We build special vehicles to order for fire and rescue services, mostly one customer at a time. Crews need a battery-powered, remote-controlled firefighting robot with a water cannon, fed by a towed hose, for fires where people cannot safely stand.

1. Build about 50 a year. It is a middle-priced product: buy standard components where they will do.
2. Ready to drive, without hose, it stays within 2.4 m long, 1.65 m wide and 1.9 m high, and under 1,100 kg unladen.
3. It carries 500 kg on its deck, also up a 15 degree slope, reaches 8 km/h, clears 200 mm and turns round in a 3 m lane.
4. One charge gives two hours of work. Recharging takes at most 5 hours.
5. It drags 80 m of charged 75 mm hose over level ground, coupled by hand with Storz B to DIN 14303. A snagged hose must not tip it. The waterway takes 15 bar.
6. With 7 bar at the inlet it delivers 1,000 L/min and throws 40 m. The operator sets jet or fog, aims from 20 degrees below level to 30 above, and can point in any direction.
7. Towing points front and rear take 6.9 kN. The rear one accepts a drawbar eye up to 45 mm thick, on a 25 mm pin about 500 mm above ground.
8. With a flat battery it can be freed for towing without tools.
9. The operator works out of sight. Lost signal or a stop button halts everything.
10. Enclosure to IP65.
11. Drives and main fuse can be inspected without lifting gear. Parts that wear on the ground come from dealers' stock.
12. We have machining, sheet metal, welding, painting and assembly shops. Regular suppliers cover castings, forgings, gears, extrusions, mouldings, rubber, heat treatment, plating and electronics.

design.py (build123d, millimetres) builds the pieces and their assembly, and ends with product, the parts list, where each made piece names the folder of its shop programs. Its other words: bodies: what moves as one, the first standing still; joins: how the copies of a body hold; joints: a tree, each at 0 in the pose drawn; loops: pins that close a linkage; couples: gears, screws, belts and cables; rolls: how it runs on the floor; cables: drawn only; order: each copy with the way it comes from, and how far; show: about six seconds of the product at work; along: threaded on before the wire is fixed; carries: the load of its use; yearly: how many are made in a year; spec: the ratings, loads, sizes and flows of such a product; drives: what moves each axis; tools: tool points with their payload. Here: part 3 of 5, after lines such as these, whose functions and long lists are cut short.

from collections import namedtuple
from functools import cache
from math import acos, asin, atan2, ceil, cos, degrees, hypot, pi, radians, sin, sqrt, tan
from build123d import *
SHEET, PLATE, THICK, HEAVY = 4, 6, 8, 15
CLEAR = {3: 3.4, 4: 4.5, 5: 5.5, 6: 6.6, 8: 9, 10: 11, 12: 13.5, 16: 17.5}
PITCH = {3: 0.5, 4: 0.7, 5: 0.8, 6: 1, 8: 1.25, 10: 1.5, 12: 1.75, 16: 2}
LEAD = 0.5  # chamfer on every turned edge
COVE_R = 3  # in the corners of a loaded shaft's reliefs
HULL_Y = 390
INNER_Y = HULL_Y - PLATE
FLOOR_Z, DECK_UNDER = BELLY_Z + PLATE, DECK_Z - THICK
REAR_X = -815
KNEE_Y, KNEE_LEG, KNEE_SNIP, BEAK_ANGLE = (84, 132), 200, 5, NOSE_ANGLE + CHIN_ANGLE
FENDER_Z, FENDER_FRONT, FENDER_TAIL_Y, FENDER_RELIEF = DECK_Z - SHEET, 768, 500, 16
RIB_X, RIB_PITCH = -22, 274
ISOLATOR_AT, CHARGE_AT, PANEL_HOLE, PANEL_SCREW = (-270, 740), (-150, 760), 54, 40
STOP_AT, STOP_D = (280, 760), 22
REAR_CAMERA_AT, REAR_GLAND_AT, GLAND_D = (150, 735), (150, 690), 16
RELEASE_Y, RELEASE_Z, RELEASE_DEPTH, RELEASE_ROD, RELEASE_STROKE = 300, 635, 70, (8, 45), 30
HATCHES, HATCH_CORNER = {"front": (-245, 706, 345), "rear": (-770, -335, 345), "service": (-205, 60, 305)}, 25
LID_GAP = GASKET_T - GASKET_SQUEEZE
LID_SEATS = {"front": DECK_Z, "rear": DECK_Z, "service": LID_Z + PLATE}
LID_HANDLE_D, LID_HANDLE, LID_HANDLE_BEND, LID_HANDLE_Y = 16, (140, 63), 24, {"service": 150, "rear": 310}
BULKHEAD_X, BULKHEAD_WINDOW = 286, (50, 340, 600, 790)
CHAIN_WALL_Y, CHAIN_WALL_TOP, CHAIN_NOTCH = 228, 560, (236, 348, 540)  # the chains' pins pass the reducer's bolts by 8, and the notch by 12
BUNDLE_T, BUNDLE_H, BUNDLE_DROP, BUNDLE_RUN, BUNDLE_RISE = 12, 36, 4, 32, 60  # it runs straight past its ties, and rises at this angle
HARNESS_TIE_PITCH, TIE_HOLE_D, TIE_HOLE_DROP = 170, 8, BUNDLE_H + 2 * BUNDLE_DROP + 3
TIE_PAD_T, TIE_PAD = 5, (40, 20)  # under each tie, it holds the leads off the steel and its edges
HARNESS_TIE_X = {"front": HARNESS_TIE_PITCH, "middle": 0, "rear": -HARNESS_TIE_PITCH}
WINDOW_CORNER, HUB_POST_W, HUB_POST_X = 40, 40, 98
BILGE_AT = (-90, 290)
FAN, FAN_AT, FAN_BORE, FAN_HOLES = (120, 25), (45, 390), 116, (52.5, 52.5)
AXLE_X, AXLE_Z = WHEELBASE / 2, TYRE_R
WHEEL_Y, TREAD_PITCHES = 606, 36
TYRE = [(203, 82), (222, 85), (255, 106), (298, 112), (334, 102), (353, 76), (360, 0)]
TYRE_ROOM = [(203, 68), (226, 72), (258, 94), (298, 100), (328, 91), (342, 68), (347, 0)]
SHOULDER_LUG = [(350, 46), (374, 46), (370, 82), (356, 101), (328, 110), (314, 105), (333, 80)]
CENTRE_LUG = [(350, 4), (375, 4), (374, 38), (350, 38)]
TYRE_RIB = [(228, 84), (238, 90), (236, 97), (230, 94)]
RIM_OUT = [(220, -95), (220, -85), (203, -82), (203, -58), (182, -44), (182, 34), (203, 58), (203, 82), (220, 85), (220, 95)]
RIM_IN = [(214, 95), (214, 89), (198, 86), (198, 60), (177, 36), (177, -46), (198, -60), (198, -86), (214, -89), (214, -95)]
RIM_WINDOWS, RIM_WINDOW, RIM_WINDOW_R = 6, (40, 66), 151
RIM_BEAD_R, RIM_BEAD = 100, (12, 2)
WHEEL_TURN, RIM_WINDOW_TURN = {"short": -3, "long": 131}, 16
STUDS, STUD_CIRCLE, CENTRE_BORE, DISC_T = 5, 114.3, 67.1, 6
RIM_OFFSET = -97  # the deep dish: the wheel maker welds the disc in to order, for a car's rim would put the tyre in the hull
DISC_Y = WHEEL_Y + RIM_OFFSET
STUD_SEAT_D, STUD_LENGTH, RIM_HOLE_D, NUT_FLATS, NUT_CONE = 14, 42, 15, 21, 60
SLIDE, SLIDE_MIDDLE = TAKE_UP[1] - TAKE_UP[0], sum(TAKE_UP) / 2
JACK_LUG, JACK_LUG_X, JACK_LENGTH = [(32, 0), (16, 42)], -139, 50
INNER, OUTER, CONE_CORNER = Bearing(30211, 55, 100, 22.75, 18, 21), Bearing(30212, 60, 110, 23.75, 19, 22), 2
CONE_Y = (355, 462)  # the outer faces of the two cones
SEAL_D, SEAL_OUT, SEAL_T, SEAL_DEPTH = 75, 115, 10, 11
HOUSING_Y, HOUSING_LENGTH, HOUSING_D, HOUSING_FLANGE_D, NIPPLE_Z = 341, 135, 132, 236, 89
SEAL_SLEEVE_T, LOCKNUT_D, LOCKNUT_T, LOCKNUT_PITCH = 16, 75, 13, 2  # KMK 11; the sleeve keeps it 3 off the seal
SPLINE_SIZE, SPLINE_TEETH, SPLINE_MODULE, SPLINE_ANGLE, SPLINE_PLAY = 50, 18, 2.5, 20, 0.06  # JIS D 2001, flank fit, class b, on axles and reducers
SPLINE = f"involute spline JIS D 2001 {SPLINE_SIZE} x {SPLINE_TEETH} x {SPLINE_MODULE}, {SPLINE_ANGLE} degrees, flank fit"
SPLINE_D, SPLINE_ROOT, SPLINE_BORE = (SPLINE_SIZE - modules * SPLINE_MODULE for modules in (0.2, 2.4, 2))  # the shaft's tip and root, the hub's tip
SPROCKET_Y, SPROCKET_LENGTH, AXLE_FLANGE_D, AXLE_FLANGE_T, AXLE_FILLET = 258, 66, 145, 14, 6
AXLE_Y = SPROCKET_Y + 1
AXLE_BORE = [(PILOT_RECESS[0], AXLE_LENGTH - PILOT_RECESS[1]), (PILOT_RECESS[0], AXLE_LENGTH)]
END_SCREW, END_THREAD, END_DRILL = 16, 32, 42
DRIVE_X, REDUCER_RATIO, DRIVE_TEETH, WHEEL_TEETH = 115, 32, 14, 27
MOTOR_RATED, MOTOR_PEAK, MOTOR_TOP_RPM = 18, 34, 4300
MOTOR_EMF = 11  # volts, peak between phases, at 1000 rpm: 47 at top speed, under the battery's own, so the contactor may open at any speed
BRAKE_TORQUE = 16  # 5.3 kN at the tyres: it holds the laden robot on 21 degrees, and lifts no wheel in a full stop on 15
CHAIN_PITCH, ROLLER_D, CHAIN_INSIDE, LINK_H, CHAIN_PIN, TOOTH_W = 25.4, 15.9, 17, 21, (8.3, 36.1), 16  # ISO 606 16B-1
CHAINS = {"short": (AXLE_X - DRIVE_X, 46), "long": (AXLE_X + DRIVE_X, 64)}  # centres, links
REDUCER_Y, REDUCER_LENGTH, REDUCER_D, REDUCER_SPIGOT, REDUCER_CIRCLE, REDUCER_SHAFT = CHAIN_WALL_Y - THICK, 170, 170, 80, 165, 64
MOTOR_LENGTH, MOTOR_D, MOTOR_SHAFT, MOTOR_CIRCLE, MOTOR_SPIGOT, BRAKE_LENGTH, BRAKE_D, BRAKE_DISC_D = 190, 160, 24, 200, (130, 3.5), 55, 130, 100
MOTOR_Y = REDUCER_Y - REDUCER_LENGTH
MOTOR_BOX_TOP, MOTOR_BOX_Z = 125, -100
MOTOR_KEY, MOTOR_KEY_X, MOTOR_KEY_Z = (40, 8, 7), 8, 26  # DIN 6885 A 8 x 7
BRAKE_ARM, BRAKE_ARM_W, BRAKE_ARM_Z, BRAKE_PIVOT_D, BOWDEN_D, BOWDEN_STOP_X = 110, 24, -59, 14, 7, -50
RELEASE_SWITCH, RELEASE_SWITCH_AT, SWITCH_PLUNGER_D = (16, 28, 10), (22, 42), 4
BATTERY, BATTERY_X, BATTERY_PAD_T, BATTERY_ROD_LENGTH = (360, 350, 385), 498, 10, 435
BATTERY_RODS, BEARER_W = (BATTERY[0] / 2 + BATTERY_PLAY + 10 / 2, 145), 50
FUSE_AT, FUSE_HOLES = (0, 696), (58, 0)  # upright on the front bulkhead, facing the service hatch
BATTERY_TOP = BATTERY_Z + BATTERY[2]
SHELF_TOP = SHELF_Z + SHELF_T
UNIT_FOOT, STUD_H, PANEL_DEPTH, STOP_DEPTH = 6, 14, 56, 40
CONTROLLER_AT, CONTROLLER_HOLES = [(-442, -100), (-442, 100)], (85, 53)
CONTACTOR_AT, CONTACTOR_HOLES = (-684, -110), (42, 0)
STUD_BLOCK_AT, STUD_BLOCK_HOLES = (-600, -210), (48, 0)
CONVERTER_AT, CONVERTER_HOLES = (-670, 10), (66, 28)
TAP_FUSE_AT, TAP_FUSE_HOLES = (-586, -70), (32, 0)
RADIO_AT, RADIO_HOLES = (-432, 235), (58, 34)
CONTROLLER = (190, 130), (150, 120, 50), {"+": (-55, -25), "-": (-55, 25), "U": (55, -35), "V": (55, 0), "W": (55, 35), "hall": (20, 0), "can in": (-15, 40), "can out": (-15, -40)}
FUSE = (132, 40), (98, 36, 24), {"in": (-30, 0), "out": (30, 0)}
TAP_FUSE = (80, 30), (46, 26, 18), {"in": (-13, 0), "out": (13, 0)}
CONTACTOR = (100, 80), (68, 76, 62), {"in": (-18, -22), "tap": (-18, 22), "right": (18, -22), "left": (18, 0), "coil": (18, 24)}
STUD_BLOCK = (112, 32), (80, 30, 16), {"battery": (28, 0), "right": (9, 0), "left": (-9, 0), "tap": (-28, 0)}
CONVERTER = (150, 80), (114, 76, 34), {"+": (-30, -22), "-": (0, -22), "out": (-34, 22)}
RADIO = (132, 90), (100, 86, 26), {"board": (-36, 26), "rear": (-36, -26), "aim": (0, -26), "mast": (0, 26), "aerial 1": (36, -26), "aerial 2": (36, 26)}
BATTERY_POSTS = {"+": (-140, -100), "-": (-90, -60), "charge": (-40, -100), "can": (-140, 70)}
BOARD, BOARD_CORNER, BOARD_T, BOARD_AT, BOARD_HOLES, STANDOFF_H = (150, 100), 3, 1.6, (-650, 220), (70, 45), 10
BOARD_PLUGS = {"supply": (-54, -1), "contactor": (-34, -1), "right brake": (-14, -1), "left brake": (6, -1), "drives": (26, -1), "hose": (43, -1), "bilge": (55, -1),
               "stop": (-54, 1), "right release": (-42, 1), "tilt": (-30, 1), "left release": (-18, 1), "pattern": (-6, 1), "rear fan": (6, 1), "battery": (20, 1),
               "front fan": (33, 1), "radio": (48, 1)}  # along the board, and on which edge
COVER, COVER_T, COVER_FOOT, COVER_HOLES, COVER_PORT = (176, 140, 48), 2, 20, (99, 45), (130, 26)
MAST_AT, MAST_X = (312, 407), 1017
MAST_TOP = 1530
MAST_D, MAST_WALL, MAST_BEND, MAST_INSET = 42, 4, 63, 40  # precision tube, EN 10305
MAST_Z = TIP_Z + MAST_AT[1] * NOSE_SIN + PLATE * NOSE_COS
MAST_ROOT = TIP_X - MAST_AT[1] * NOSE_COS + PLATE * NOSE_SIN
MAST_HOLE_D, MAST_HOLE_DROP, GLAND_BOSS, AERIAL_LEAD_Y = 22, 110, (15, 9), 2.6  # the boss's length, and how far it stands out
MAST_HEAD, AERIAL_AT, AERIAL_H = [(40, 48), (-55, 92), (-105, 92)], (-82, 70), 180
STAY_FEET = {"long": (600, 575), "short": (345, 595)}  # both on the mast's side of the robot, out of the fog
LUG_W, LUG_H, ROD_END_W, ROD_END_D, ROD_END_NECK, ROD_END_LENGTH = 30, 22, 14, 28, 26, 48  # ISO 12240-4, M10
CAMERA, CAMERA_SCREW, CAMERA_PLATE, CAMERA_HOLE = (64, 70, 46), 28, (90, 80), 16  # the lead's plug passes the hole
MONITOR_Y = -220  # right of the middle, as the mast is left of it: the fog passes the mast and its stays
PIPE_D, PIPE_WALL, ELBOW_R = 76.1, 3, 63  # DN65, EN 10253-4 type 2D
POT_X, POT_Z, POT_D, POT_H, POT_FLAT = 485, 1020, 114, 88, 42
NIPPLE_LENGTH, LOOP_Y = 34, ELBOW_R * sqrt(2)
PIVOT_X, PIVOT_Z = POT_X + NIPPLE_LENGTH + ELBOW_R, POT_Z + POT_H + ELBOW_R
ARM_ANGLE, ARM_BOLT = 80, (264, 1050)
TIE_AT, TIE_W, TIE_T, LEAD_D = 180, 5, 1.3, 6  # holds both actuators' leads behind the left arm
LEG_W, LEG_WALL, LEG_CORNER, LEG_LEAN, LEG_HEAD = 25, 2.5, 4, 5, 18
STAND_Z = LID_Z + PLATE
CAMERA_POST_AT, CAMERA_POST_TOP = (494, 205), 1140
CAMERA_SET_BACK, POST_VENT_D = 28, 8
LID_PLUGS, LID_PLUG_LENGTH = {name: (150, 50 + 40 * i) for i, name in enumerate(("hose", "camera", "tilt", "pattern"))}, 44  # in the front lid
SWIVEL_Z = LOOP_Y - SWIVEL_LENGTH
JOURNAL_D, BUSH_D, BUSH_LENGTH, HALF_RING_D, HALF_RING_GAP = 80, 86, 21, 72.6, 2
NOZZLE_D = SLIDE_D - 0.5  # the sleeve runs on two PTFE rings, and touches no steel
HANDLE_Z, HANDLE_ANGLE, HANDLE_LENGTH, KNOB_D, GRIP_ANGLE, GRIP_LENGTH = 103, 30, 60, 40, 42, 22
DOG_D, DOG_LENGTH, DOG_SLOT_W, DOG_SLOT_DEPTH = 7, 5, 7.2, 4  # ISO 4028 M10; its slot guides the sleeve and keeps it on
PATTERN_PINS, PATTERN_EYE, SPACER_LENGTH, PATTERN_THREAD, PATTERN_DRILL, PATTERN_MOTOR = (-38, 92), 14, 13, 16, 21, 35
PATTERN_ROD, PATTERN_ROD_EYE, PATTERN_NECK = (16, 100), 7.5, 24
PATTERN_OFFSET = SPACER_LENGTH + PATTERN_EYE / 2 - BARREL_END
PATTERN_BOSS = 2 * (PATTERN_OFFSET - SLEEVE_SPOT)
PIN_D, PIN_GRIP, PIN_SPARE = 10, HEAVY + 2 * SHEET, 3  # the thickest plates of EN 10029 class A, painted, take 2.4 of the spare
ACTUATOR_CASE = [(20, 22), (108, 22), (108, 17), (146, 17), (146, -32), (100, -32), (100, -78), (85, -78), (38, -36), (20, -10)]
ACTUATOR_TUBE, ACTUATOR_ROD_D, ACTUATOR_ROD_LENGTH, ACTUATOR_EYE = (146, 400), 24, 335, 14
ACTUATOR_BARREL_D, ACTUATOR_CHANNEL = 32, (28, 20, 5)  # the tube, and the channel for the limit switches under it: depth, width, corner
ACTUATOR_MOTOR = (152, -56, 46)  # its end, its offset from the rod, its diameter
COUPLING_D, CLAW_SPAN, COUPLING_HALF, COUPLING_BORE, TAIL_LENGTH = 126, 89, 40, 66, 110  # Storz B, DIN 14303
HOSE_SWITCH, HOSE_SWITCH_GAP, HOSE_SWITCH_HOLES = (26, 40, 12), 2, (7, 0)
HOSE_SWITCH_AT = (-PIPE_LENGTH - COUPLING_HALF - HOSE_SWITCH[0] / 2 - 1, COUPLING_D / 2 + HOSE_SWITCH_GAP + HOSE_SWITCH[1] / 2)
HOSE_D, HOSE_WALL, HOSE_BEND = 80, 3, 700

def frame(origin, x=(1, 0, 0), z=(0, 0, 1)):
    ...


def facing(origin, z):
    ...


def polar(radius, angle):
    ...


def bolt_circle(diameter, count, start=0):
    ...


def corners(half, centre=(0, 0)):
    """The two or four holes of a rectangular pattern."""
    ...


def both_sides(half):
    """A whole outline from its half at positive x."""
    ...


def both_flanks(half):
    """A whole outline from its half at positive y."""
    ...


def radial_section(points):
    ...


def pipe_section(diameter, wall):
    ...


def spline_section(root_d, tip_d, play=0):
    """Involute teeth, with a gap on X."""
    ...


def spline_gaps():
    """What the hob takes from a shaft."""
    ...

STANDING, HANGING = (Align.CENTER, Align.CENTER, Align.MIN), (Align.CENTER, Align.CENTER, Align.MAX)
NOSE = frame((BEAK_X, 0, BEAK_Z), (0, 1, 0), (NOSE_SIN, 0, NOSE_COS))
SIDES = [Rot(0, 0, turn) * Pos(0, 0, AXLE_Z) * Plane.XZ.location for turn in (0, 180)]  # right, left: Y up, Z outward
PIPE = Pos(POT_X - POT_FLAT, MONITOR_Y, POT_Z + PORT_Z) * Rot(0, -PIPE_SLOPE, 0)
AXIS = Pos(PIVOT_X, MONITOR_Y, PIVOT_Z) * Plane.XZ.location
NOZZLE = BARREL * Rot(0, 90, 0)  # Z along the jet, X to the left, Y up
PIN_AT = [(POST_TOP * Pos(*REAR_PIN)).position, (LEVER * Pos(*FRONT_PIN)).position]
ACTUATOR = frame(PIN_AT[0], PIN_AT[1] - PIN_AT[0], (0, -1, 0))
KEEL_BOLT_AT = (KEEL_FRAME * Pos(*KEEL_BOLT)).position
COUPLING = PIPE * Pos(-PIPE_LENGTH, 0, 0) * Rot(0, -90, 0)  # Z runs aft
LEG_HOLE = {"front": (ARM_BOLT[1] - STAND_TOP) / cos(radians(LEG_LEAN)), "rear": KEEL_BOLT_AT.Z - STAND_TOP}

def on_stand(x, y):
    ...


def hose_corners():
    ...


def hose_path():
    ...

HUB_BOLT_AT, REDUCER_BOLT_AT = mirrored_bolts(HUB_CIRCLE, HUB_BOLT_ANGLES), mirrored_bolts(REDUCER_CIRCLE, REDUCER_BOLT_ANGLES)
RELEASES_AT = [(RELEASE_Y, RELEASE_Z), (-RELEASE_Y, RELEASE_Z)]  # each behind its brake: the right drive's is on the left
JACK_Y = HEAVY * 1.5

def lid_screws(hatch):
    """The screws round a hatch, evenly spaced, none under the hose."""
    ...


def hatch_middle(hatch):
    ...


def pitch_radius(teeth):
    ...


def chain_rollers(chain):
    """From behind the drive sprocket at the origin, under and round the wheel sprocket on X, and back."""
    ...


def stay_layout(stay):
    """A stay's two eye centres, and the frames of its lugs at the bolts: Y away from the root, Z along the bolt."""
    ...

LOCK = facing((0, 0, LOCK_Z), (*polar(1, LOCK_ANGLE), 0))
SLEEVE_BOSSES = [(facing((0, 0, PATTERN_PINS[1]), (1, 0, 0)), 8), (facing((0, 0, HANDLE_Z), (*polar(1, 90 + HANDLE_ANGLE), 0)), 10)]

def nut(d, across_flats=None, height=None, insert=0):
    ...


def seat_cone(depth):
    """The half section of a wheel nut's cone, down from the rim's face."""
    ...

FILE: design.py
# ================================================================ bought: wheels and drives
def make_tyre():
    outside, inside = ([(r, -y) for r, y in half if y] + half[::-1] for half in (TYRE, TYRE_ROOM))
    pitch = 360 / TREAD_PITCHES
    with BuildPart() as tyre:
        with BuildSketch(Plane.XZ) as casing:
            Polygon(*outside, *inside[::-1], align=None)
            fillet([v for v in casing.vertices() if 250 < v.X < 340], 25)
        revolve()
        for side in (1, -1):
            revolve(radial_section([(r, side * y) for r, y in TYRE_RIB]))
        lugs = []
        for row, (outline, width, shift) in enumerate([(SHOULDER_LUG, 0.62, 0), (CENTRE_LUG, 0.72, 0.5)]):
            for side in (1, -1):
                lug = revolve(radial_section([(r, side * y) for r, y in outline]), revolution_arc=width * pitch, mode=Mode.PRIVATE)
                lugs += [Rot(0, 0, (i + shift + (side < 0) * 0.4) * pitch) * lug for i in range(TREAD_PITCHES)]
        add(lugs)
    return tyre.part


def make_rim():
    """Its disc is dished to the inner side."""
    face = DISC_Y - WHEEL_Y
    disc = [(CENTRE_BORE / 2, face), (118, face), (122, face + 4), (179, -40), (179, -30), (119, face + 4 + DISC_T), (115, face + DISC_T), (CENTRE_BORE / 2, face + DISC_T)]
    (bead_w, bead_h), top = RIM_BEAD, face + DISC_T
    with BuildPart() as rim:
        revolve(radial_section(disc))
        revolve(radial_section([(RIM_BEAD_R + x, top + z) for x, z in both_sides([(bead_w / 2, 0), (bead_w / 4, bead_h)])]))
        with BuildSketch(Plane.XY.offset(face)), PolarLocations(RIM_WINDOW_R, RIM_WINDOWS, RIM_WINDOW_TURN):
            RectangleRounded(*RIM_WINDOW, 14)
        extrude(amount=-face, mode=Mode.SUBTRACT)
        with Locations(*bolt_circle(STUD_CIRCLE, STUDS)):
            Hole(RIM_HOLE_D / 2)
        for x, y in bolt_circle(STUD_CIRCLE, STUDS):
            revolve(Pos(x, y, top) * seat_cone(DISC_T), Axis((x, y, 0), (0, 0, 1)), mode=Mode.SUBTRACT)
        revolve(radial_section(RIM_OUT + RIM_IN))
    return rim.part


def raceway(bearing, z):
    """The radius of a cup's raceway, z from its back face."""
    return bearing.d / 2 - 9 + 4.7 * z / bearing.cup


def bearing_cup(bearing):
    outside = bearing.d / 2
    with BuildPart() as cup:
        revolve(radial_section([(raceway(bearing, 0), 0), (outside - 1.5, 0), (outside, 1.5), (outside, bearing.cup), (raceway(bearing, bearing.cup), bearing.cup)]))
    return cup.part


def bearing_cone(bearing):
    """With its rollers."""
    low, high, bore = bearing.width - bearing.cone, bearing.width, bearing.bore / 2
    small, large = (raceway(bearing, z) - 0.02 for z in (low, bearing.cup))
    with BuildPart() as cone:
        revolve(radial_section([(bore, low), (small, low), (large, bearing.cup), (large, bearing.cup + 2), (bore + 11, high), (bore + CONE_CORNER, high), (bore, high - CONE_CORNER)]))
    return cone.part


def make_locknut():
    with BuildPart() as locknut:
        extrude(pipe_section(LOCKNUT_D, (LOCKNUT_D - INNER.bore) / 2), LOCKNUT_T)
        with PolarLocations(LOCKNUT_D / 2, 4):
            Box(6, 7, 2 * LOCKNUT_T, mode=Mode.SUBTRACT)
        with PolarLocations(LOCKNUT_D / 2, 3, 45), Locations(facing((0, 0, LOCKNUT_T / 2), (1, 0, 0))):
            Hole(1.5, 4)  # the sockets of the screws that press its insert into the thread
    return locknut.part


def toothed(teeth):
    """A tooth gap lies on X."""
    radius, seat, flank = pitch_radius(teeth), ROLLER_D / 2 + 0.02, 20 + 180 / teeth
    side, mouth = Vector(polar(seat, 90 + flank)), Vector(polar(seat, 90 + flank)) + Vector(polar(16, flank))
    with BuildSketch() as outline:
        Circle(radius + 6)
        with PolarLocations(radius, teeth):
            Circle(seat, mode=Mode.SUBTRACT)
            Polygon(*both_flanks([(side.X, side.Y), (mouth.X, mouth.Y)]), align=None, mode=Mode.SUBTRACT)
    return outline.sketch


def sprocket(teeth, rows, hub):
    bore = spline_section(SPLINE_BORE, SPLINE_SIZE)
    with BuildPart() as wheel:
        for z in rows:
            extrude(Pos(0, 0, z) * toothed(teeth), TOOTH_W, dir=(0, 0, 1))
        Cylinder(hub / 2, SPROCKET_LENGTH, align=STANDING)
        extrude(bore, SPROCKET_LENGTH, dir=(0, 0, 1), mode=Mode.SUBTRACT)
        with Locations(Pos(0, 0, 0), Pos(0, 0, SPROCKET_LENGTH) * Rot(180, 0, 0)):
            Cone(SPLINE_ROOT / 2 + COVE_R, SPLINE_ROOT / 2, COVE_R, align=STANDING, mode=Mode.SUBTRACT)  # leads the teeth in
    return wheel.part


def make_chain(chain):
    rollers = chain_rollers(chain)
    links, inside = list(zip(rollers, rollers[1:] + rollers[:1])), CHAIN_INSIDE / 2
    with BuildPart() as loop:
        with BuildSketch(), Locations(*rollers):
            Circle(ROLLER_D / 2)
        extrude(amount=inside + 1, both=True)
        with BuildSketch(), Locations(*rollers):
            Circle(CHAIN_PIN[0] / 2)
        extrude(amount=CHAIN_PIN[1] / 2, both=True)
        for first, (start, thickness) in enumerate([(inside, 4.2), (inside + 4.4, 3.1)]):
            with BuildSketch(Plane.XY.offset(start), Plane.XY.offset(-start - thickness)):
                for a, b in links[first::2]:
                    SlotCenterPoint((a + b) / 2, b, LINK_H)
            extrude(amount=thickness)
    return loop.part


def make_reducer():
    """Its mounting face is z = 0; the motor goes on the square adapter."""
    back, bore = -REDUCER_LENGTH, REDUCER_SHAFT / 2 + 0.1
    with BuildPart() as reducer:
        revolve(radial_section([(bore, 7), (REDUCER_SPIGOT / 2, 7), (REDUCER_SPIGOT / 2, 0), (100, 0), (100, -24), (REDUCER_D / 2, -24), (REDUCER_D / 2, back),
                                (25.1, back), (25.1, -130), (65, -130), (65, -60), (bore, -60)]))
        with BuildSketch(Plane.XY.offset(back)):
            RectangleRounded(180, 180, 16)
            Circle(25.1, mode=Mode.SUBTRACT)
        extrude(amount=22)
        with Locations((0, 0, back)):
            Cylinder(MOTOR_SPIGOT[0] / 2, MOTOR_SPIGOT[1] + 0.5, align=STANDING, mode=Mode.SUBTRACT)  # H7
        with Locations(*REDUCER_BOLT_AT):
            Hole(12 / 2, 20)
        with Locations(Pos(0, 0, back) * Rot(180, 0, 0)), Locations(*bolt_circle(MOTOR_CIRCLE, 4, 45)):
            Hole(10 / 2, 20)
    return reducer.part


def make_reducer_shaft():
    seat, end, radius, gaps = SPROCKET_Y - REDUCER_Y, SPROCKET_Y + SPROCKET_LENGTH - 1 - REDUCER_Y, REDUCER_SHAFT / 2, spline_gaps()
    with BuildPart() as shaft:
        revolve(radial_section([(0, -95), (64.5, -95), (64.5, -60.1), (radius, -60.1), (radius, seat), (SPLINE_D / 2, seat), (SPLINE_D / 2, end), (0, end)]))
        with Locations((0, 0, end)):
            Hole(END_SCREW / 2, END_THREAD + 4)
        extrude(Pos(0, 0, seat) * gaps, end - seat, dir=(0, 0, 1), mode=Mode.SUBTRACT)
    return shaft.part


def make_reducer_input():
    """The sun shaft, with its keyed hub."""
    back, bore = 5 - REDUCER_LENGTH, MOTOR_SHAFT / 2
    with BuildPart() as hub:
        revolve(radial_section([(bore, back), (25, back), (25, -129.9), (32, -129.9), (32, -95.1), (0, -95.1), (0, back + 50), (bore, back + 50)]))
        with Locations((0, 0, back)):
            Box(MOTOR_KEY_X + MOTOR_KEY[2] + 0.3, MOTOR_KEY[1], 50, align=(Align.MIN, Align.CENTER, Align.MIN), mode=Mode.SUBTRACT)
    return hub.part

def make_motor():
    with BuildPart() as motor:
        with BuildSketch():
            RectangleRounded(180, 180, 16)
        extrude(amount=-14)
        Cylinder(MOTOR_SPIGOT[0] / 2 - 0.015, MOTOR_SPIGOT[1], align=STANDING)  # j6
        chamfer(motor.edges().group_by(Axis.Z)[-1], LEAD)
        Cylinder(MOTOR_D / 2, MOTOR_LENGTH, align=HANGING)
        with BuildSketch(Plane.XY.offset(-30)), PolarLocations(MOTOR_D / 2, 24):
            Rectangle(14, 4)
        extrude(amount=45 - MOTOR_LENGTH)
        with Locations((0, MOTOR_BOX_TOP, MOTOR_BOX_Z)):
            Box(100, 56, 90, align=(Align.CENTER, Align.MAX, Align.CENTER))
        with Locations((0, 0, -25)):
            Cylinder(50, MOTOR_LENGTH - 50, align=HANGING, mode=Mode.SUBTRACT)
        Hole(MOTOR_SHAFT / 2 + 0.05)
        with Locations(*bolt_circle(MOTOR_CIRCLE, 4, 45)):
            Hole(CLEAR[10] / 2, 14)
    return motor.part


def make_motor_rotor():
    """Shaft, magnet drum and brake disc."""
    with BuildPart() as rotor:
        with Locations((0, 0, 50)):
            Cylinder(MOTOR_SHAFT / 2, MOTOR_LENGTH + 80, align=HANGING)
        with Locations((0, 0, -25.1)):
            Cylinder(49.3, MOTOR_LENGTH - 50.2, align=HANGING)
        with Locations((0, 0, -MOTOR_LENGTH - 8.2)):
            Cylinder(BRAKE_DISC_D / 2, 9.6, align=HANGING)
        with BuildSketch(Plane.YZ.offset(MOTOR_KEY_X)), Locations((0, MOTOR_KEY_Z)):
            SlotOverall(*MOTOR_KEY[:2], rotation=90)
        extrude(amount=MOTOR_KEY[2], mode=Mode.SUBTRACT)
    return rotor.part


def make_brake():
    """With the pivot of its release arm, and the stop for the cable's sheath."""
    with BuildPart() as brake:
        revolve(radial_section([(20, 0), (BRAKE_D / 2, 0), (BRAKE_D / 2, -BRAKE_LENGTH), (BRAKE_PIVOT_D / 2, -BRAKE_LENGTH), (BRAKE_PIVOT_D / 2, BRAKE_ARM_Z - 3.2),
                                (11, BRAKE_ARM_Z - 3.2), (11, BRAKE_ARM_Z - 7), (0, BRAKE_ARM_Z - 7), (0, -34), (20, -34), (20, -18),
                                (BRAKE_DISC_D / 2 + 2, -18), (BRAKE_DISC_D / 2 + 2, -8), (20, -8)]))
        with Locations((BOWDEN_STOP_X, 0, BRAKE_ARM_Z + 5)):
            Box(10, BRAKE_ARM + 12, 30, align=(Align.CENTER, Align.MIN, Align.CENTER))
        with Locations(facing((BOWDEN_STOP_X, BRAKE_ARM, BRAKE_ARM_Z), (1, 0, 0))):
            Cylinder(BOWDEN_D / 2 + 0.5, 10, mode=Mode.SUBTRACT)
    return brake.part


def make_brake_arm():
    """Pulled toward the cable's stop, its ball ramp lifts the pressure plate; the brake's springs bring it back."""
    with BuildPart() as arm:
        with BuildSketch(Plane.XY.offset(BRAKE_ARM_Z)):
            SlotCenterPoint((0, BRAKE_ARM / 2), (0, 0), BRAKE_ARM_W)
            Circle(BRAKE_PIVOT_D / 2 + 0.05, mode=Mode.SUBTRACT)
        extrude(amount=3, both=True)
    return arm.part


def make_release_switch():
    """On the back of the brake. The arm at rest holds its plunger in, as drawn, and its contact shut."""
    with BuildPart() as switch:
        with Locations((*RELEASE_SWITCH_AT, -BRAKE_LENGTH)):
            Box(*RELEASE_SWITCH, align=HANGING)
        with Locations(facing((BRAKE_ARM_W / 2, RELEASE_SWITCH_AT[1] + 8, BRAKE_ARM_Z), (1, 0, 0))):
            Cylinder(SWITCH_PLUNGER_D / 2, SWITCH_PLUNGER_D, align=STANDING)
    return switch.part


# ================================================================ bought: electrics
def shelf_unit(foot, holes, case, studs, stud_d=14):
    """A cased unit on a foot plate, with its terminals on top."""
    with BuildPart() as unit:
        with BuildSketch():
            RectangleRounded(*foot, 6)
        extrude(amount=UNIT_FOOT)
        with BuildSketch(Plane.XY.offset(UNIT_FOOT)):
            RectangleRounded(*case[:2], 6)
        extrude(amount=case[2])
        chamfer(unit.edges().group_by(Axis.Z)[-1], 2)
        with Locations(*[(x, y, UNIT_FOOT + case[2]) for x, y in studs]):
            Cylinder(stud_d / 2, STUD_H, align=STANDING)
        with Locations(*corners(holes)):
            Hole(CLEAR[6] / 2)
    return unit.part


def make_battery():
    with BuildPart() as battery:
        with BuildSketch():
            RectangleRounded(*BATTERY[:2], 12)
        extrude(amount=BATTERY[2])
        with Locations(*[(x, y, BATTERY[2]) for x, y in BATTERY_POSTS.values()]):
            Cylinder(13, STUD_H, align=STANDING)
        with Locations((70, 0, BATTERY[2])):
            Box(150, 150, 18, align=STANDING)  # the management board's housing
    return battery.part


def panel_unit(key):
    """The isolator, with a key, or the charge socket, with a cap; the panel's outer face is z = 0."""
    with BuildPart() as unit:
        with BuildSketch():
            RectangleRounded(68, 100, 12)
        extrude(amount=6)
        Cylinder(PANEL_HOLE / 2 - 1, PANEL_DEPTH, align=HANGING)
        Cylinder(20 if key else 29, 26, align=STANDING)
        if key:
            Box(64, 12, 48, align=STANDING)
        with Locations(*corners((0, PANEL_SCREW))):
            Hole(CLEAR[6] / 2)
    return unit.part


def make_stop_button():
    with BuildPart() as button:
        revolve(radial_section([(0, -STOP_DEPTH), (9, -STOP_DEPTH), (9, -18), (STOP_D / 2, -18), (STOP_D / 2, 0), (15, 0), (15, 8), (9, 8), (9, 16), (20, 16), (20, 24), (12, 30), (0, 31)]))
    return button.part


def make_bilge_switch():
    with BuildPart() as switch:
        Box(30, 24, 4, align=STANDING)
        with Locations((0, -12, 0)):
            Box(30, 36, 30, align=(Align.CENTER, Align.MAX, Align.MIN))
        Hole(CLEAR[8] / 2)
    return switch.part


def make_hose_switch():
    """It senses toward -Y."""
    with BuildPart() as switch:
        Box(*HOSE_SWITCH, align=STANDING)
        with Locations(*corners(HOSE_SWITCH_HOLES)):
            Hole(CLEAR[4] / 2)
    return switch.part


def make_fan():
    """It blows away from z = 0; its impeller is drawn at rest in the frame."""
    size, depth = FAN
    with BuildPart() as fan:
        with BuildSketch():
            RectangleRounded(size, size, 7)
            Circle(FAN_BORE / 2, mode=Mode.SUBTRACT)
        extrude(amount=depth)
        Cylinder(22, depth, align=STANDING)
        with PolarLocations(0, 4), Locations((0, 0, depth)):
            Box(size / 2, 5, 3, align=(Align.MIN, Align.CENTER, Align.MAX))
        with PolarLocations(37, 7), Locations((0, 0, depth / 2 - 1)):
            Box(36, 24, 1.5, rotation=(35, 0, 0))
        with Locations(*corners(FAN_HOLES)):
            Hole(CLEAR[4] / 2)
    return fan.part


def make_camera():
    length, width, height = CAMERA
    with BuildPart() as camera:
        Box(length, width, height, align=STANDING)
        fillet(camera.edges().filter_by(Axis.X).group_by(Axis.Z)[-1], 12)
        with Locations(facing((length / 2, 0, height / 2), (1, 0, 0))):
            Cylinder(17, 12, align=STANDING)
            with Locations((0, 0, 12)):
                Hole(14, 8)
        with Locations(Rot(180, 0, 0)), Locations(*corners((0, CAMERA_SCREW))):
            Hole(6 / 2, 14)
    return camera.part


def make_aerial():
    top = AERIAL_H
    with BuildPart() as aerial:
        revolve(radial_section([(0, -12), (GLAND_D / 2, -12), (GLAND_D / 2, 0), (12, 0), (12, 22), (5, 30), (5, top - 34), (20, top - 28), (20, top - 10), (12, top - 2), (0, top)]))
    return aerial.part


# ================================================================ bought: monitor
def elbow(angle):
    """Starts at the origin along X, and turns toward Y."""
    with BuildPart() as bend:
        revolve(Plane.YZ * pipe_section(PIPE_D, PIPE_WALL), Axis((0, ELBOW_R, 0), (0, 0, 1)), angle)
    return bend.part


def make_actuator_case():
    """Gear case and motor; the origin is the rear pin."""
    end, offset, diameter = ACTUATOR_MOTOR
    with BuildPart() as case:
        with BuildSketch() as outline:
            Polygon(*ACTUATOR_CASE, align=None)
            fillet(outline.vertices().filter_by_position(Axis.X, 0, 90), 8)
        extrude(amount=21, both=True)
        with BuildSketch():
            SlotCenterPoint((12, 0), (0, 0), 22)
            Circle(PIN_D / 2, mode=Mode.SUBTRACT)
        extrude(amount=ACTUATOR_EYE / 2, both=True)
        with Locations(facing((end, offset, 0), (1, 0, 0))):
            Cylinder(diameter / 2, 66, align=HANGING)
        with Locations(facing((ACTUATOR_TUBE[0], 0, 0), (1, 0, 0))):
            Hole(ACTUATOR_ROD_D / 2 + 0.1, 66)
    return case.part


def actuator_tube(start, end, swell=0):
    depth, width, corner = ACTUATOR_CHANNEL
    with BuildPart() as tube:
        with BuildSketch(Plane.YZ.offset(start)):
            Circle(ACTUATOR_BARREL_D / 2 + swell)
            RectangleRounded(depth + swell, width + 2 * swell, corner, align=(Align.MAX, Align.CENTER))
            Circle(ACTUATOR_ROD_D / 2 + 0.1, mode=Mode.SUBTRACT)
        extrude(amount=end - start)
    return tube.part


def actuator_rod(diameter, length, neck, eye, hole, width):
    """The origin is its eye; it runs toward -X."""
    with BuildPart() as rod:
        with Locations(facing((-neck, 0, 0), (1, 0, 0))):
            Cylinder(diameter / 2, length - neck, align=HANGING)
        with BuildSketch():
            SlotCenterPoint((-eye, 0), (0, 0), 2 * eye)
        extrude(amount=ACTUATOR_EYE / 2, both=True)
        Cylinder(eye, width)
        Hole(hole / 2)
    return rod.part


def make_pattern_rod():
    """Its eye is screwed in or out until the stroke lies in the middle of the sleeve's slot, and is locked by the nut."""
    plain, jam_nut = actuator_rod(*PATTERN_ROD, PATTERN_NECK, PATTERN_ROD_EYE, 8.2, PATTERN_BOSS), nut(8, height=4)
    with BuildPart() as rod:
        add(plain)
        with Locations(facing((-PATTERN_NECK, 0, 0), (1, 0, 0))):
            add(jam_nut)
            Cylinder(8 / 2, PATTERN_ROD_EYE, align=STANDING)
    return rod.part


def make_pattern_case():
    """The origin is its rear eye; the motor lies beside the tube."""
    with BuildPart() as case:
        with BuildSketch(Plane.YZ.offset(12)), Locations((0, 17)):
            SlotOverall(70, 36, rotation=90)
        extrude(amount=34)
        with BuildSketch(Plane.YZ.offset(12)), Locations((0, 0), (0, PATTERN_MOTOR)):
            Circle(16.5)
        extrude(amount=84)
        with BuildSketch():
            SlotCenterPoint((8, 0), (0, 0), 18)
            Circle(4.1, mode=Mode.SUBTRACT)
        extrude(amount=PATTERN_EYE / 2, both=True)
        with Locations(facing((96, 0, 0), (1, 0, 0))):
            Hole(8.1, 68)
    return case.part


def make_coupling(tail):
    """One half of the claw coupling; its face is z = 0, its claws stand over the other half."""
    bore, tip, outer = COUPLING_BORE / 2, CLAW_SPAN / 2, COUPLING_D / 2
    neck = [(HOSE_D / 2 - HOSE_WALL, COUPLING_HALF), (HOSE_D / 2 - HOSE_WALL, COUPLING_HALF + tail), (bore, COUPLING_HALF + tail)] if tail else [(bore, COUPLING_HALF)]
    with BuildPart() as half:
        revolve(radial_section([(bore, 0), (outer - 8, 0), (outer - 8, 10), (tip - 1, 10), (tip - 1, 18), (outer - 8, 18), (outer - 10, 32), (43, COUPLING_HALF), *neck]))
        claw = [(outer - 12, 20), (outer - 12, 28), (outer, 22), (outer, -17), (tip, -17), (tip, -10), (outer - 7.5, -10), (outer - 7.5, 20)]
        for turn in (0, 180):
            revolve(Rot(0, 0, turn - 20) * radial_section(claw), revolution_arc=40)
    return half.part


def make_hose():
    """The first length of the trailing hose."""
    start, toward = hose_corners()[:2]
    path = Pos(-start) * hose_path()
    with BuildPart() as hose:
        sweep(Plane((0, 0, 0), z_dir=toward - start) * pipe_section(HOSE_D, HOSE_WALL), path)
    return hose.part


# ================================================================ places
FLIP = Rot(180, 0, 0)
# Wheels 1 to 4: right front, right rear, left rear, left front.
SIDE_NAMES = ["right", "left"]
CORNERS = [(side, chain) for side in SIDES for chain in CHAINS]
HUBS = [side * Pos(AXLE_X if chain == "short" else -AXLE_X, 0, 0) for side, chain in CORNERS]
DRIVES = [side * Pos(DRIVE_X, 0, 0) for side in SIDES]
HOUSINGS = [hub * Rot(0, 0, 180 * (chain == "long")) for hub, (_, chain) in zip(HUBS, CORNERS)]  # X points away from the drive
DOUBLERS = [housing * Pos(SLIDE_MIDDLE, 0, HULL_Y) for housing in HOUSINGS]
JACKS = [housing * facing((-HOUSING_FLANGE_D / 2 - JACK_LENGTH, 0, HULL_Y + JACK_Y), (-1, 0, 0)) for housing in HOUSINGS]
HUB_POSTS = [hub * frame((s * HUB_POST_X - THICK / 2 + SLIDE_MIDDLE * (1 if chain == "short" else -1), FLOOR_Z - AXLE_Z, INNER_Y), (0, 0, -1), (1, 0, 0))
             for hub, (_, chain) in zip(HUBS, CORNERS) for s in (-1, 1)]
BULKHEADS = [Rot(0, 0, turn) * Plane.YZ.offset(BULKHEAD_X).location for turn in (180, 0)]  # rear, front
FANS = [bulkhead * Pos(*FAN_AT) * Rot(0, 180, 0) for bulkhead in BULKHEADS]  # each blows on the motor beside it
HARNESS_TIES = [side * frame((k * HARNESS_TIE_PITCH, CHAIN_WALL_TOP - AXLE_Z, REDUCER_Y), (0, 0, -1), (1, 0, 0))
                for side, holes in zip(SIDES, ((-1, 0), (-1, 0, 1))) for k in holes]  # two for the power leads, three for the signal leads
BRAKES = [drive * Pos(0, 0, MOTOR_Y - MOTOR_LENGTH) for drive in DRIVES]
LID_SCREWS = [Pos(*at, LID_SEATS[hatch]) for hatch in HATCHES for at in lid_screws(hatch)]
SERVICE_SCREWS = len(lid_screws("service"))
LID_HANDLES = [Pos(hatch_middle(hatch), s * y, LID_SEATS[hatch] + LID_GAP + PLATE) for hatch, y in LID_HANDLE_Y.items() for s in (-1, 1)]


def wheel_turn(chain):
    """The wheel's angle, to the nearest at which its sprocket meets the chain's rollers."""
    gap, tooth = 180 * (chain == "long"), 360 / WHEEL_TEETH
    return gap + round((WHEEL_TURN[chain] - gap) / tooth) * tooth


WHEELS = [hub * Rot(0, 0, wheel_turn(chain)) for hub, (_, chain) in zip(HUBS, CORNERS)]
SPROCKET_END = SPROCKET_Y + SPROCKET_LENGTH
INNER_PLACE, OUTER_PLACE = Pos(0, 0, CONE_Y[0] + INNER.width) * FLIP, Pos(0, 0, CONE_Y[1] - OUTER.width)
SEALS_Y = (HOUSING_Y + SEAL_DEPTH - SEAL_T, HOUSING_Y + HOUSING_LENGTH - SEAL_DEPTH)
RECESS_Y = AXLE_Y + AXLE_BORE[0][1]
BATTERY_ROD_AT = corners(BATTERY_RODS, (BATTERY_X, 0))
FUSE_PLACE = BULKHEADS[1] * Pos(*FUSE_AT) * Rot(0, 180, -90)
RIB_PLACES = {k: [frame((RIB_X + k * RIB_PITCH - s * PLATE / 2, s * HULL_Y, FENDER_Z), (0, s, 0), (s, 0, 0)) for s in (-1, 1)] for k in range(-2, 3)}
KNEES = [NOSE * frame((s * y + THICK / 2, PLATE / sin(radians(BEAK_ANGLE)), 0), (0, 1, 0), (-1, 0, 0)) for s in (-1, 1) for y in KNEE_Y]
MAST_FOOT_PLACE = NOSE * Pos(*MAST_AT, PLATE)
MAST_PLACE, MAST_HEAD_PLACE = Pos(MAST_ROOT, MAST_AT[0], MAST_Z), Pos(MAST_X, MAST_AT[0], MAST_TOP)
REAR_CAMERA_PLACE = Pos(REAR_X - PLATE - CAMERA_PLATE[0] / 2, *REAR_CAMERA_AT) * Rot(0, 0, 180)
MAST_GLAND = MAST_HEAD_PLACE * frame((-MAST_D / 2 - GLAND_BOSS[1], 0, -MAST_HOLE_DROP), (0, 0, 1), (-1, 0, 0))
AIM_CAMERA_AT = on_stand(CAMERA_POST_AT[0] - CAMERA_SET_BACK, CAMERA_POST_AT[1])
CAMERA_SEATS = [(MAST_HEAD_PLACE, PLATE), (Pos(*AIM_CAMERA_AT, CAMERA_POST_TOP), SHEET), (REAR_CAMERA_PLACE, SHEET)]
AERIALS = [MAST_HEAD_PLACE * Pos(x, y, PLATE) for x, y in corners((0, AERIAL_AT[1]), (AERIAL_AT[0], 0))]
STAYS = [stay_layout(stay) for stay in STAY_FEET]
STAY_LUGS = [lug for stay in STAYS for lug in stay[2:]]
ROD_ENDS = [frame(eye, other - eye, Plane(lug).z_dir) for foot, top, low, high in STAYS for eye, other, lug in ((foot, top, low), (top, foot, high))]
STAY_PLACES = [facing(foot + (top - foot).normalized() * ROD_END_NECK, top - foot) for foot, top, _, _ in STAYS]

# The loop: up from the pot, aft and to the right, then round to the tilt axis.
MONITOR = Pos(0, MONITOR_Y, 0)
LOOP_START = MONITOR * Pos(POT_X, 0, PIVOT_Z) * Rot(0, 0, 225)
ELBOWS = [MONITOR * place for place in (frame((POT_X, 0, POT_Z + POT_H), (0, 0, 1), (1, -1, 0)), frame((POT_X - ELBOW_R, -LOOP_Y, PIVOT_Z), (0, -1, 0)),
                                        Pos(PIVOT_X - ELBOW_R, -LOOP_Y - ELBOW_R, PIVOT_Z))]
GRIP = MONITOR * Pos(PIVOT_X - ELBOW_R, -LOOP_Y, PIVOT_Z) * Rot(0, 0, GRIP_ANGLE) * facing((0, -ELBOW_R - PIPE_D / 2 - GRIP_LENGTH, 0), (0, -1, 0))
SWIVEL = AXIS * Pos(0, 0, SWIVEL_Z)
PLUNGER = SWIVEL * LOCK * Pos(0, 0, JOURNAL_D / 2 + 0.6)
HANDLE = NOZZLE * SLEEVE_BOSSES[1][0]
HANDLE_TOP = NOZZLE_D / 2 - DOG_SLOT_DEPTH + 0.5 + HANDLE_LENGTH
ARMS = [(s, Pos(POT_X, MONITOR_Y, 0) * Rot(0, 0, s * ARM_ANGLE)) for s in (-1, 1)]
LEG_FOOT = ARM_BOLT[0] + LEG_HOLE["front"] * sin(radians(LEG_LEAN))
# A stand bolt's frame: in the middle of its plate, with Z toward its leg.
STAND_JOINTS = [arm * facing((ARM_BOLT[0], 0, ARM_BOLT[1]), (0, -s, 0)) for s, arm in ARMS] + [facing(KEEL_BOLT_AT, (0, 1, 0))]
PINS = [facing(at, (0, 1, 0)) * Pos(0, 0, -PIN_GRIP / 2) for at in PIN_AT]
PATTERN_EYES = [NOZZLE * frame((PATTERN_OFFSET, 0, z), (0, 0, 1), (1, 0, 0)) for z in PATTERN_PINS]
COUPLING_FACE = COUPLING * Pos(0, 0, COUPLING_HALF)
HOSE_SWITCH_PLACE = PIPE * Pos(*HOSE_SWITCH_AT, THICK / 2)
BILGE = BULKHEADS[0] * Pos(*BILGE_AT) * Rot(0, 180, 0)


def on_rear(at, out=0):
    """On the rear plate's outer face: Y up, Z aft."""
    return frame((REAR_X - PLATE - out, *at), (0, -1, 0), (-1, 0, 0))


RELEASES = [on_rear(at) for at in RELEASES_AT]


def on_shelf(at):
    return Pos(*at, SHELF_TOP)


def unit_body(unit, holes):
    foot, case, terminals = unit
    return shelf_unit(foot, holes, case, terminals.values())


# ================================================================ cables
def lead(d, finish, *points, start=(), end=(), bend=4):
    """A cable on the hull along straight runs, with corners of bend x d; start, end: its points on moving bodies."""
    points = [Vector(p) for p in points]
    ways = [(b - a).normalized() for a, b in zip(points, points[1:])]
    through = [(points[0], ways[0])]
    for corner, before, after in zip(points[1:], ways, ways[1:]):
        back = max(bend * d * tan(radians(before.get_angle(after)) / 2), d)
        through += [(corner - before * back, before), (corner + after * back, after)]
    through.append((points[-1], ways[-1]))
    return {"d": d, "finish": finish, "through": [*start, *(["hull", tuple(p), tuple(way)] for p, way in through), *end]}


def terminal(unit, at, name, base=SHELF_TOP):
    _, case, terminals = unit
    return at[0] + terminals[name][0], at[1] + terminals[name][1], base + UNIT_FOOT + case[2] + STUD_H


def post(name):
    return BATTERY_X + BATTERY_POSTS[name][0], BATTERY_POSTS[name][1], BATTERY_TOP + STUD_H


def up(point, z):
    """From a terminal straight up to z."""
    return [point, (point[0], point[1], z)]


def down(point, z):
    return up(point, z)[::-1]


def plug(name, z):
    """From z down beside the cover, and in through its port to a plug of the board."""
    along, edge = BOARD_PLUGS[name]
    x, level = BOARD_AT[0] + along, SHELF_TOP + STANDOFF_H + BOARD_T + 3.5
    return [*down((x, BOARD_AT[1] + edge * (COVER[1] / 2 + 30), level), z), (x, BOARD_AT[1] + edge * (BOARD[1] / 2 - 4), level)]


def on_drive(side, x, y, z):
    return tuple((DRIVES[side] * Pos(x, y, MOTOR_Y + z)).position)


def from_mast(dy, dx, y, z):
    """Down inside the mast, through the glacis, and aft to the front bulkhead's left window."""
    inside = MAST_AT[0] + dy
    return [(MAST_X + dx, inside, MAST_Z + 30 - dx), (MAST_X - 30 + dx, inside, MAST_Z - dx), (MAST_ROOT - 120, inside, MAST_Z - dx), (BULKHEAD_X, y, z)]


def tied(tie, row, layer, z, side=1, d=LEAD_D, run=BUNDLE_RUN):
    """Aft along a chain wall from this tie on, and up through the rear window to z. Rows count from the top, layers from the wall."""
    y, level = side * (REDUCER_Y - TIE_PAD_T - (layer + 0.5) * d), CHAIN_WALL_TOP - BUNDLE_DROP - (row + 0.5) * d
    stagger = row * d * tan(radians(BUNDLE_RISE / 2))
    knee = HARNESS_TIE_X["rear"] - BUNDLE_RUN - stagger
    return [(HARNESS_TIE_X[tie] + run + stagger, y, level), (knee, y, level), (knee - (z - level) / tan(radians(BUNDLE_RISE)), y, z)]


RED_LEAD, BLACK_LEAD, ORANGE_LEAD, GREY_LEAD = "red rubber", "black rubber", "orange rubber", "grey rubber"
RIGHT, LEFT = CONTROLLER_AT
PANEL_X = REAR_X - PLATE + PANEL_DEPTH
PHASES = {"U": -28, "V": 0, "W": 28}

def cables():
    controller = lambda at, name: terminal(CONTROLLER, at, name)
    fuse_in, fuse_out = ((FUSE_PLACE * Pos(terminal(FUSE, (0, 0), name, 0))).position for name in ("in", "out"))
    contactor, block, tap_fuse, converter, radio = (lambda name, unit=unit, at=at: terminal(unit, at, name) for unit, at in [
        (CONTACTOR, CONTACTOR_AT), (STUD_BLOCK, STUD_BLOCK_AT), (TAP_FUSE, TAP_FUSE_AT), (CONVERTER, CONVERTER_AT), (RADIO, RADIO_AT)])
    switch_y, switch_z = ISOLATOR_AT
    tied_right = lambda row, z: tied("middle", row, 0, z, side=-1, d=BUNDLE_T, run=90)  # they meet the wall ahead of the left brake's Bowden cable
    power = [
        lead(12, RED_LEAD, *up(post("+"), fuse_in.Z), (190, post("+")[1], fuse_in.Z), (190, fuse_in.Y, fuse_in.Z), fuse_in),
        lead(12, RED_LEAD, fuse_out, (200, fuse_out.Y, fuse_out.Z), (175, -110, 570), *tied_right(2, switch_z), (-560, switch_y - 13, switch_z), (PANEL_X, switch_y - 13, switch_z)),
        lead(12, RED_LEAD, (PANEL_X, switch_y + 13, switch_z), (contactor("in")[0], switch_y + 13, switch_z), *down(contactor("in"), switch_z)),
        lead(12, RED_LEAD, *up(contactor("right"), 710), *down(controller(RIGHT, "+"), 710)),
        lead(12, RED_LEAD, *up(contactor("left"), 728), *down(controller(LEFT, "+"), 728)),
        lead(12, BLACK_LEAD, *up(post("-"), 750), (260, -140, 750), *tied_right(1, 750), *down(block("battery"), 750)),
        lead(12, BLACK_LEAD, *up(block("right"), 692), *down(controller(RIGHT, "-"), 692)),
        lead(12, BLACK_LEAD, *up(block("left"), 752), *down(controller(LEFT, "-"), 752)),
        lead(12, ORANGE_LEAD, (PANEL_X, *CHARGE_AT), (-720, *CHARGE_AT), (-660, CHARGE_AT[0], 774), *tied_right(0, 774)[::-1], (200, CHARGE_AT[0], 774), *down(post("charge"), 774)),
        lead(12, RED_LEAD, *up(contactor("tap"), 712), *down(tap_fuse("in"), 712)),
        lead(4, RED_LEAD, *up(tap_fuse("out"), 680), *down(converter("+"), 680)),
        lead(4, BLACK_LEAD, *up(block("tap"), 664), (-628, -60, 664), *down(converter("-"), 664)),
    ]
    motors = []
    for side, (at, level, way) in enumerate([(RIGHT, 712, (-100, -30, 746)), (LEFT, 688, (-225, -40, 660))]):
        for name, x in PHASES.items():
            stud = controller(at, name)
            motors.append(lead(11, ORANGE_LEAD, *up(stud, level), (-250, stud[1], level), *down(on_drive(side, -x, MOTOR_BOX_TOP, MOTOR_BOX_Z + 15), level)))
        motors.append(lead(6, GREY_LEAD, *up(controller(at, "hall"), level + 34), (-240, at[1], level + 34), way, *down(on_drive(side, 0, MOTOR_BOX_TOP, MOTOR_BOX_Z - 25), way[2])))
    brake = lambda side: on_drive(side, 0, BRAKE_D / 2, -MOTOR_LENGTH - 30)
    release = lambda side: tuple((BRAKES[side] * Pos(RELEASE_SWITCH_AT) * Pos(0, RELEASE_SWITCH[1] / 2, -BRAKE_LENGTH - RELEASE_SWITCH[2] / 2)).position)
    abeam = lambda name, y, z: [(BOARD_AT[0] + BOARD_PLUGS[name][0], y, z), *plug(name, z)]
    bilge = tuple((BILGE * Pos(0, -12, 22)).position)
    fan = lambda i: tuple((FANS[i] * Pos(0, FAN[0] / 2, FAN[1] / 2)).position)
    signals = [
        lead(6, GREY_LEAD, *up(converter("out"), 655), *plug("supply", 655)),
        lead(5, GREY_LEAD, *up(contactor("coil"), 695), *plug("contactor", 695)),
        lead(5, GREY_LEAD, *up(brake(0), 772), (-330, 165, 772), *plug("right brake", 772)),
        lead(5, GREY_LEAD, *up(brake(1), 560), (-175, -110, 590), (-175, 165, 640), (-200, 180, 762), (-520, 180, 762), *plug("left brake", 762)),
        lead(4, GREY_LEAD, *up(release(0), 535), *tied("middle", 3, 1, 726), *abeam("right release", 268, 726)),
        lead(4, GREY_LEAD, *up(release(1), 500), (-200, -100, 560), *tied("rear", 1, 1, 744), *abeam("left release", 284, 744)),
        lead(6, GREY_LEAD, *up(controller(LEFT, "can in"), 672), (-560, 150, 672), *plug("drives", 672)),
        lead(6, GREY_LEAD, *up(controller(LEFT, "can out"), 670), *down(controller(RIGHT, "can in"), 670)),
        lead(5, GREY_LEAD, *up(bilge, 630), (-310, 176, 654), (-560, 176, 654), *plug("bilge", 654)),
        lead(6, GREY_LEAD, (REAR_X - PLATE + STOP_DEPTH, *STOP_AT), (-740, *STOP_AT), *plug("stop", STOP_AT[1])),
        lead(5, GREY_LEAD, *up(post("can"), 700), (300, 90, 700), (250, 150, 520), *tied("front", 5, 0, 646), *abeam("battery", 278, 646)),
        lead(5, GREY_LEAD, *up(radio("board"), 655), *plug("radio", 655)),
        lead(4, GREY_LEAD, *up(fan(0), 520), *tied("rear", 5, 1, 668), (-560, 296, 668), *plug("rear fan", 668)),
        lead(4, GREY_LEAD, *up(fan(1), 529), (215, 150, 529), *tied("front", 4, 1, 660), (-440, 306, 660), *plug("front fan", 660)),
    ]
    rear, aim = REAR_CAMERA_PLACE.position, (*AIM_CAMERA_AT, CAMERA_POST_TOP + SHEET)
    above = lambda name: down((*LID_PLUGS[name], STAND_Z + LID_PLUG_LENGTH), 930)
    below = lambda name, z: up((*LID_PLUGS[name], STAND_Z - LID_PLUG_LENGTH), z)  # unplugged through the service hatch before the front lid is hoisted
    hose_switch = lambda out: (HOSE_SWITCH_PLACE * Pos(0, HOSE_SWITCH[1] / 2 + out, HOSE_SWITCH[2] / 2)).position
    links = [
        lead(6, BLACK_LEAD, (rear.X, rear.Y, rear.Z + SHEET), (rear.X, *REAR_GLAND_AT), (-770, *REAR_GLAND_AT), (-700, 209, REAR_GLAND_AT[1]), *down(radio("rear"), REAR_GLAND_AT[1]), bend=3.3),
        lead(6, BLACK_LEAD, *up(aim, 930), *above("camera")),
        lead(6, BLACK_LEAD, *below("camera", 736), *tied("middle", 2, 1, 736), *down(radio("aim"), 736)),
        lead(4, BLACK_LEAD, hose_switch(0), hose_switch(30), *above("hose")),
        lead(4, GREY_LEAD, *below("hose", 760), *tied("middle", 0, 1, 752), (-560, 150, 752), *plug("hose", 752)),
        lead(6, BLACK_LEAD, (MAST_X, MAST_AT[0], MAST_TOP + PLATE), (MAST_X, MAST_AT[0], MAST_TOP - 30), (MAST_X + 5, MAST_AT[0], MAST_TOP - 90), *from_mast(0, 5, 212, 615),
             *tied("front", 4, 0, 680), *down(radio("mast"), 680)),
    ]
    for name, aerial, dy, row in [("aerial 1", AERIALS[0], -AERIAL_LEAD_Y, 3), ("aerial 2", AERIALS[1], AERIAL_LEAD_Y, 2)]:
        foot, hole = (aerial * Pos(0, 0, -12)).position, MAST_TOP - MAST_HOLE_DROP
        links.append(lead(4, BLACK_LEAD, *up(tuple(foot), hole), (MAST_X - 66, MAST_AT[0] + dy, hole), (MAST_X - 3, MAST_AT[0] + dy, hole),
                          *from_mast(dy, -3, 212 + dy, 630), *tied("front", row, 0, 690), *down(radio(name), 690)))
    leave = lambda body, place, way: [body, tuple(place.position), tuple((place * Pos(*way)).position - place.position)]
    behind_arm = lambda r, z, off=0: (ARMS[1][1] * Pos(r, (THICK + LEAD_D) / 2 + off, z)).position
    actuators = [
        lead(LEAD_D, BLACK_LEAD, (*on_stand(202, 20), 1167), (*on_stand(222, 48), 1112), behind_arm(110, 1058, 60), behind_arm(140, 1058), behind_arm(215, 1058),
             behind_arm(290, 975, 8), behind_arm(330, 930, 50), *above("tilt"),
             start=[leave("actuator", ACTUATOR * Pos(104, ACTUATOR_MOTOR[1] - ACTUATOR_MOTOR[2] / 2, 0), (0, -1, 0))]),
        lead(LEAD_D, BLACK_LEAD, (*on_stand(390, 97), 1150), (*on_stand(372, 97), 1120), behind_arm(125, 1066), behind_arm(220, 1066),
             behind_arm(300, 977, 8), behind_arm(370, 930, 50), *above("pattern"),
             start=[leave("barrel", PATTERN_EYES[0] * Pos(12, 0, PATTERN_MOTOR), (-1, 0, 0))]),
        lead(LEAD_D, BLACK_LEAD, *below("tilt", 768), *tied("middle", 0, 0, 768), *plug("tilt", 768)),
        lead(LEAD_D, BLACK_LEAD, *below("pattern", 752), *tied("middle", 1, 0, 752), *plug("pattern", 752)),
    ]
    # Bowden cables, from each brake's arm through its stop to the pull handle on the rear plate
    releases = []
    for side, brake_place, handle, way in zip(SIDE_NAMES, BRAKES, RELEASES, ([(-115, 195, 620)], [(50, -189, RELEASE_Z), (-115, -200, RELEASE_Z)])):
        arm_line = lambda x: brake_place * Pos(x, BRAKE_ARM, BRAKE_ARM_Z)
        y, clear_of_stop = handle.position.Y, BOWDEN_STOP_X - (55 if side == "right" else 115)
        releases.append(lead(BOWDEN_D, BLACK_LEAD, arm_line(BOWDEN_STOP_X + 5).position, arm_line(clear_of_stop).position, *way, (-230, y, RELEASE_Z),
                             (REAR_X - PLATE + RELEASE_DEPTH, y, RELEASE_Z), bend=10, start=[leave(f"{side} brake arm", arm_line(-BRAKE_ARM_W / 2), (-1, 0, 0))],
                             end=[leave(f"{side} release", handle * Pos(0, 0, -RELEASE_ROD[1]), (0, 0, 1))]))
    return power + motors + signals + links + actuators + releases


# ================================================================ product
RED, BLACK, ZINC, STAINLESS = "#b3211f paint", "#17181a paint", "zinc steel", "stainless steel"
S235, S355, C45, INOX = "mild steel S235", "structural steel S355", "steel C45", "stainless steel 304"


def made(material, finish, *names):
    return {name: {"folder": name.lower().replace(" ", "_"), "material": material, "finish": finish} for name in names}


def standard(size, *names, finish=None):
    return {name: {"bought": size, **({"finish": finish} if finish else {})} for name in names}


def bought(what, material, finish, grams, *threads, **more):
    return {"bought": what, "material": material, "finish": finish, "grams": grams, **({"threads": list(threads)} if threads else {}), **more}


def thread(male, d, start, end, pitch=None, at=(0, 0)):
    return {"male": male, "d": d, "pitch": pitch or PITCH[d], "from": [*at, start], "to": [*at, end]}


def one(name, *numbers):
    return [f"{name}-{n}" for n in numbers or (1,)]


def each(name, count):
    return one(name, *range(1, count + 1))


def share(name, count, i):
    """The copies of the i-th of several like groups that have count each."""
    return one(name, *range(count * (i - 1) + 1, count * i + 1))


def first(*names):
    return [f"{name}-1" for name in names]


def joined(how, piece, others):
    return [[other, piece, how] for other in others]


def put(copies, way=None, travel=0, **more):
    return {"put": copies, **({"from": tuple(way), "travel": travel} if way is not None else {}), **more}


def along(place, way=(0, 0, 1)):
    return (place * Pos(*way)).position - place.position


def out_of_hull(*moves):
    """These moves, and then up through a hatch."""
    return [*map(tuple, moves), (0, 0, 700)]


def group(name, *steps):
    return {"group": name, "steps": list(steps)}


INNER_BEARING, OUTER_BEARING = (f"tapered roller bearing {b.number}, {b.bore} x {b.d} x {b.width}" for b in (INNER, OUTER))
WHEEL = (f"wheel: mud-terrain tyre 225/75 R16 on deep-dish steel rim 6.5J x 16, {STUDS} x {STUD_CIRCLE}, centre bore {CENTRE_BORE}, "
         f"its disc welded in to order at offset ET {RIM_OFFSET}, rated 800 kg")
REDUCER = f"two-stage planetary reducer {REDUCER_RATIO}:1, 1000 Nm, oil-filled, with keyed input hub and output shaft with {SPLINE}"
MOTOR = (f"brushless motor 48 V 3 kW, frame 180, wound for {MOTOR_EMF} V per 1000 rpm, {MOTOR_RATED} Nm at 140 A, {MOTOR_PEAK} Nm peak at 265 A, {MOTOR_TOP_RPM} rpm at full field, "
         f"with Hall sensors, thermistor and 24 V spring-applied brake of {BRAKE_TORQUE} Nm with cable release and release switch")
TILT_ACTUATOR = "linear actuator 24 V 3 A, 1500 N, stroke 250, 20 mm/s free and 12 at full load, self-locking, with limit switches, IP66"
PATTERN_ACTUATOR = "linear actuator 24 V 1 A, 400 N, stroke 25, 6 mm/s, self-locking, with limit switches and a rod eye that adjusts by 3 each way, IP67"
RELEASE = "twist-lock pull handle for a Bowden cable, stroke 30, sealed, M16 x 1.5"
PLUNGER_UNIT = "indexing plunger M16 x 1.5 with rest position and ball knob, hardened pin 8, stroke 6"
# No plug fits another's coupler.
LID_PLUG_CODES = {"A": "4 poles, 4 A, for the hose switch", "Y": "4 data and 4 supply poles, for the camera", "T": "4 poles, 12 A, for the tilt", "B": "5 poles, 4 A, for the pattern"}
STORZ = "Storz B claw coupling DIN 14303 with gaskets: stainless weld-on half and hose half"

pieces = {
    **made(S355, RED, "Belly", "Side plate", "Left side plate", "Glacis", "Brow", "Rear plate", "Deck", "Gusset", "Rib", "Bulkhead", "Chain wall", "Doubler", "Battery bearer",
           "Shelf bearer", "Hub post", "Nose knee", "Tow eye", "Hitch jaw", "Front lid", "Rear lid", "Service lid", "Lifting eye", "Marker rod", "Stand base", "Rear leg", "Lever",
           "Jack lug", "Hose bracket", "Hose saddle"),
    **made(S235, RED, "Left fender", "Right fender", "Lid handle", "Mast", "Mast socket", "Mast foot", "Mast head", "Stay lug", "Long stay", "Short stay",
           "Camera plate", "Front leg", "Camera post"),
    **made(S235, BLACK, "Battery tray", "Battery bar"),
    **made("ductile iron", BLACK, "Bearing housing"),
    **made(C45, ZINC, "Seal sleeve"),
    **made(C45, "blackened steel", "End washer"),
    **made(C45, "steel", "Cone spacer"),
    **made("alloy steel 42CrMo4", ZINC, "Axle"),
    **made("foam", "black rubber", "Front gasket", "Rear gasket", "Service gasket"),  # closed-cell EPDM
    **made("rubber EPDM", "black rubber", "Battery pad"),
    **made("aluminium 5052-H32", "aluminium", "Shelf", "Board cover"),
    **made("FR4", "green plastic", "Control board"),
    **made(INOX, RED, "Feed pipe", "Pot", "Nipple", "Pipe band", "Actuator post", "Post cap", "Post lug", "Keel", "Arm", "Switch lug", "Swivel housing", "Barrel", "Lever cheek"),
    **made(INOX, STAINLESS, "Nozzle", "Spider", "Baffle", "Actuator pin", "Spacer"),
    **made("phosphor bronze", "bronze", "Swivel bush", "Half ring"),
    **made("aluminium 6061-T6", "#43322c anodised aluminium", "Sleeve"),

    "Tyre": bought(WHEEL, "rubber", "#1b1c1e rubber", 17000),
    "Rim": bought(WHEEL, "steel", BLACK, 12500),
    "Bearing cup": bought(OUTER_BEARING, "bearing steel 100Cr6", "steel", 290),
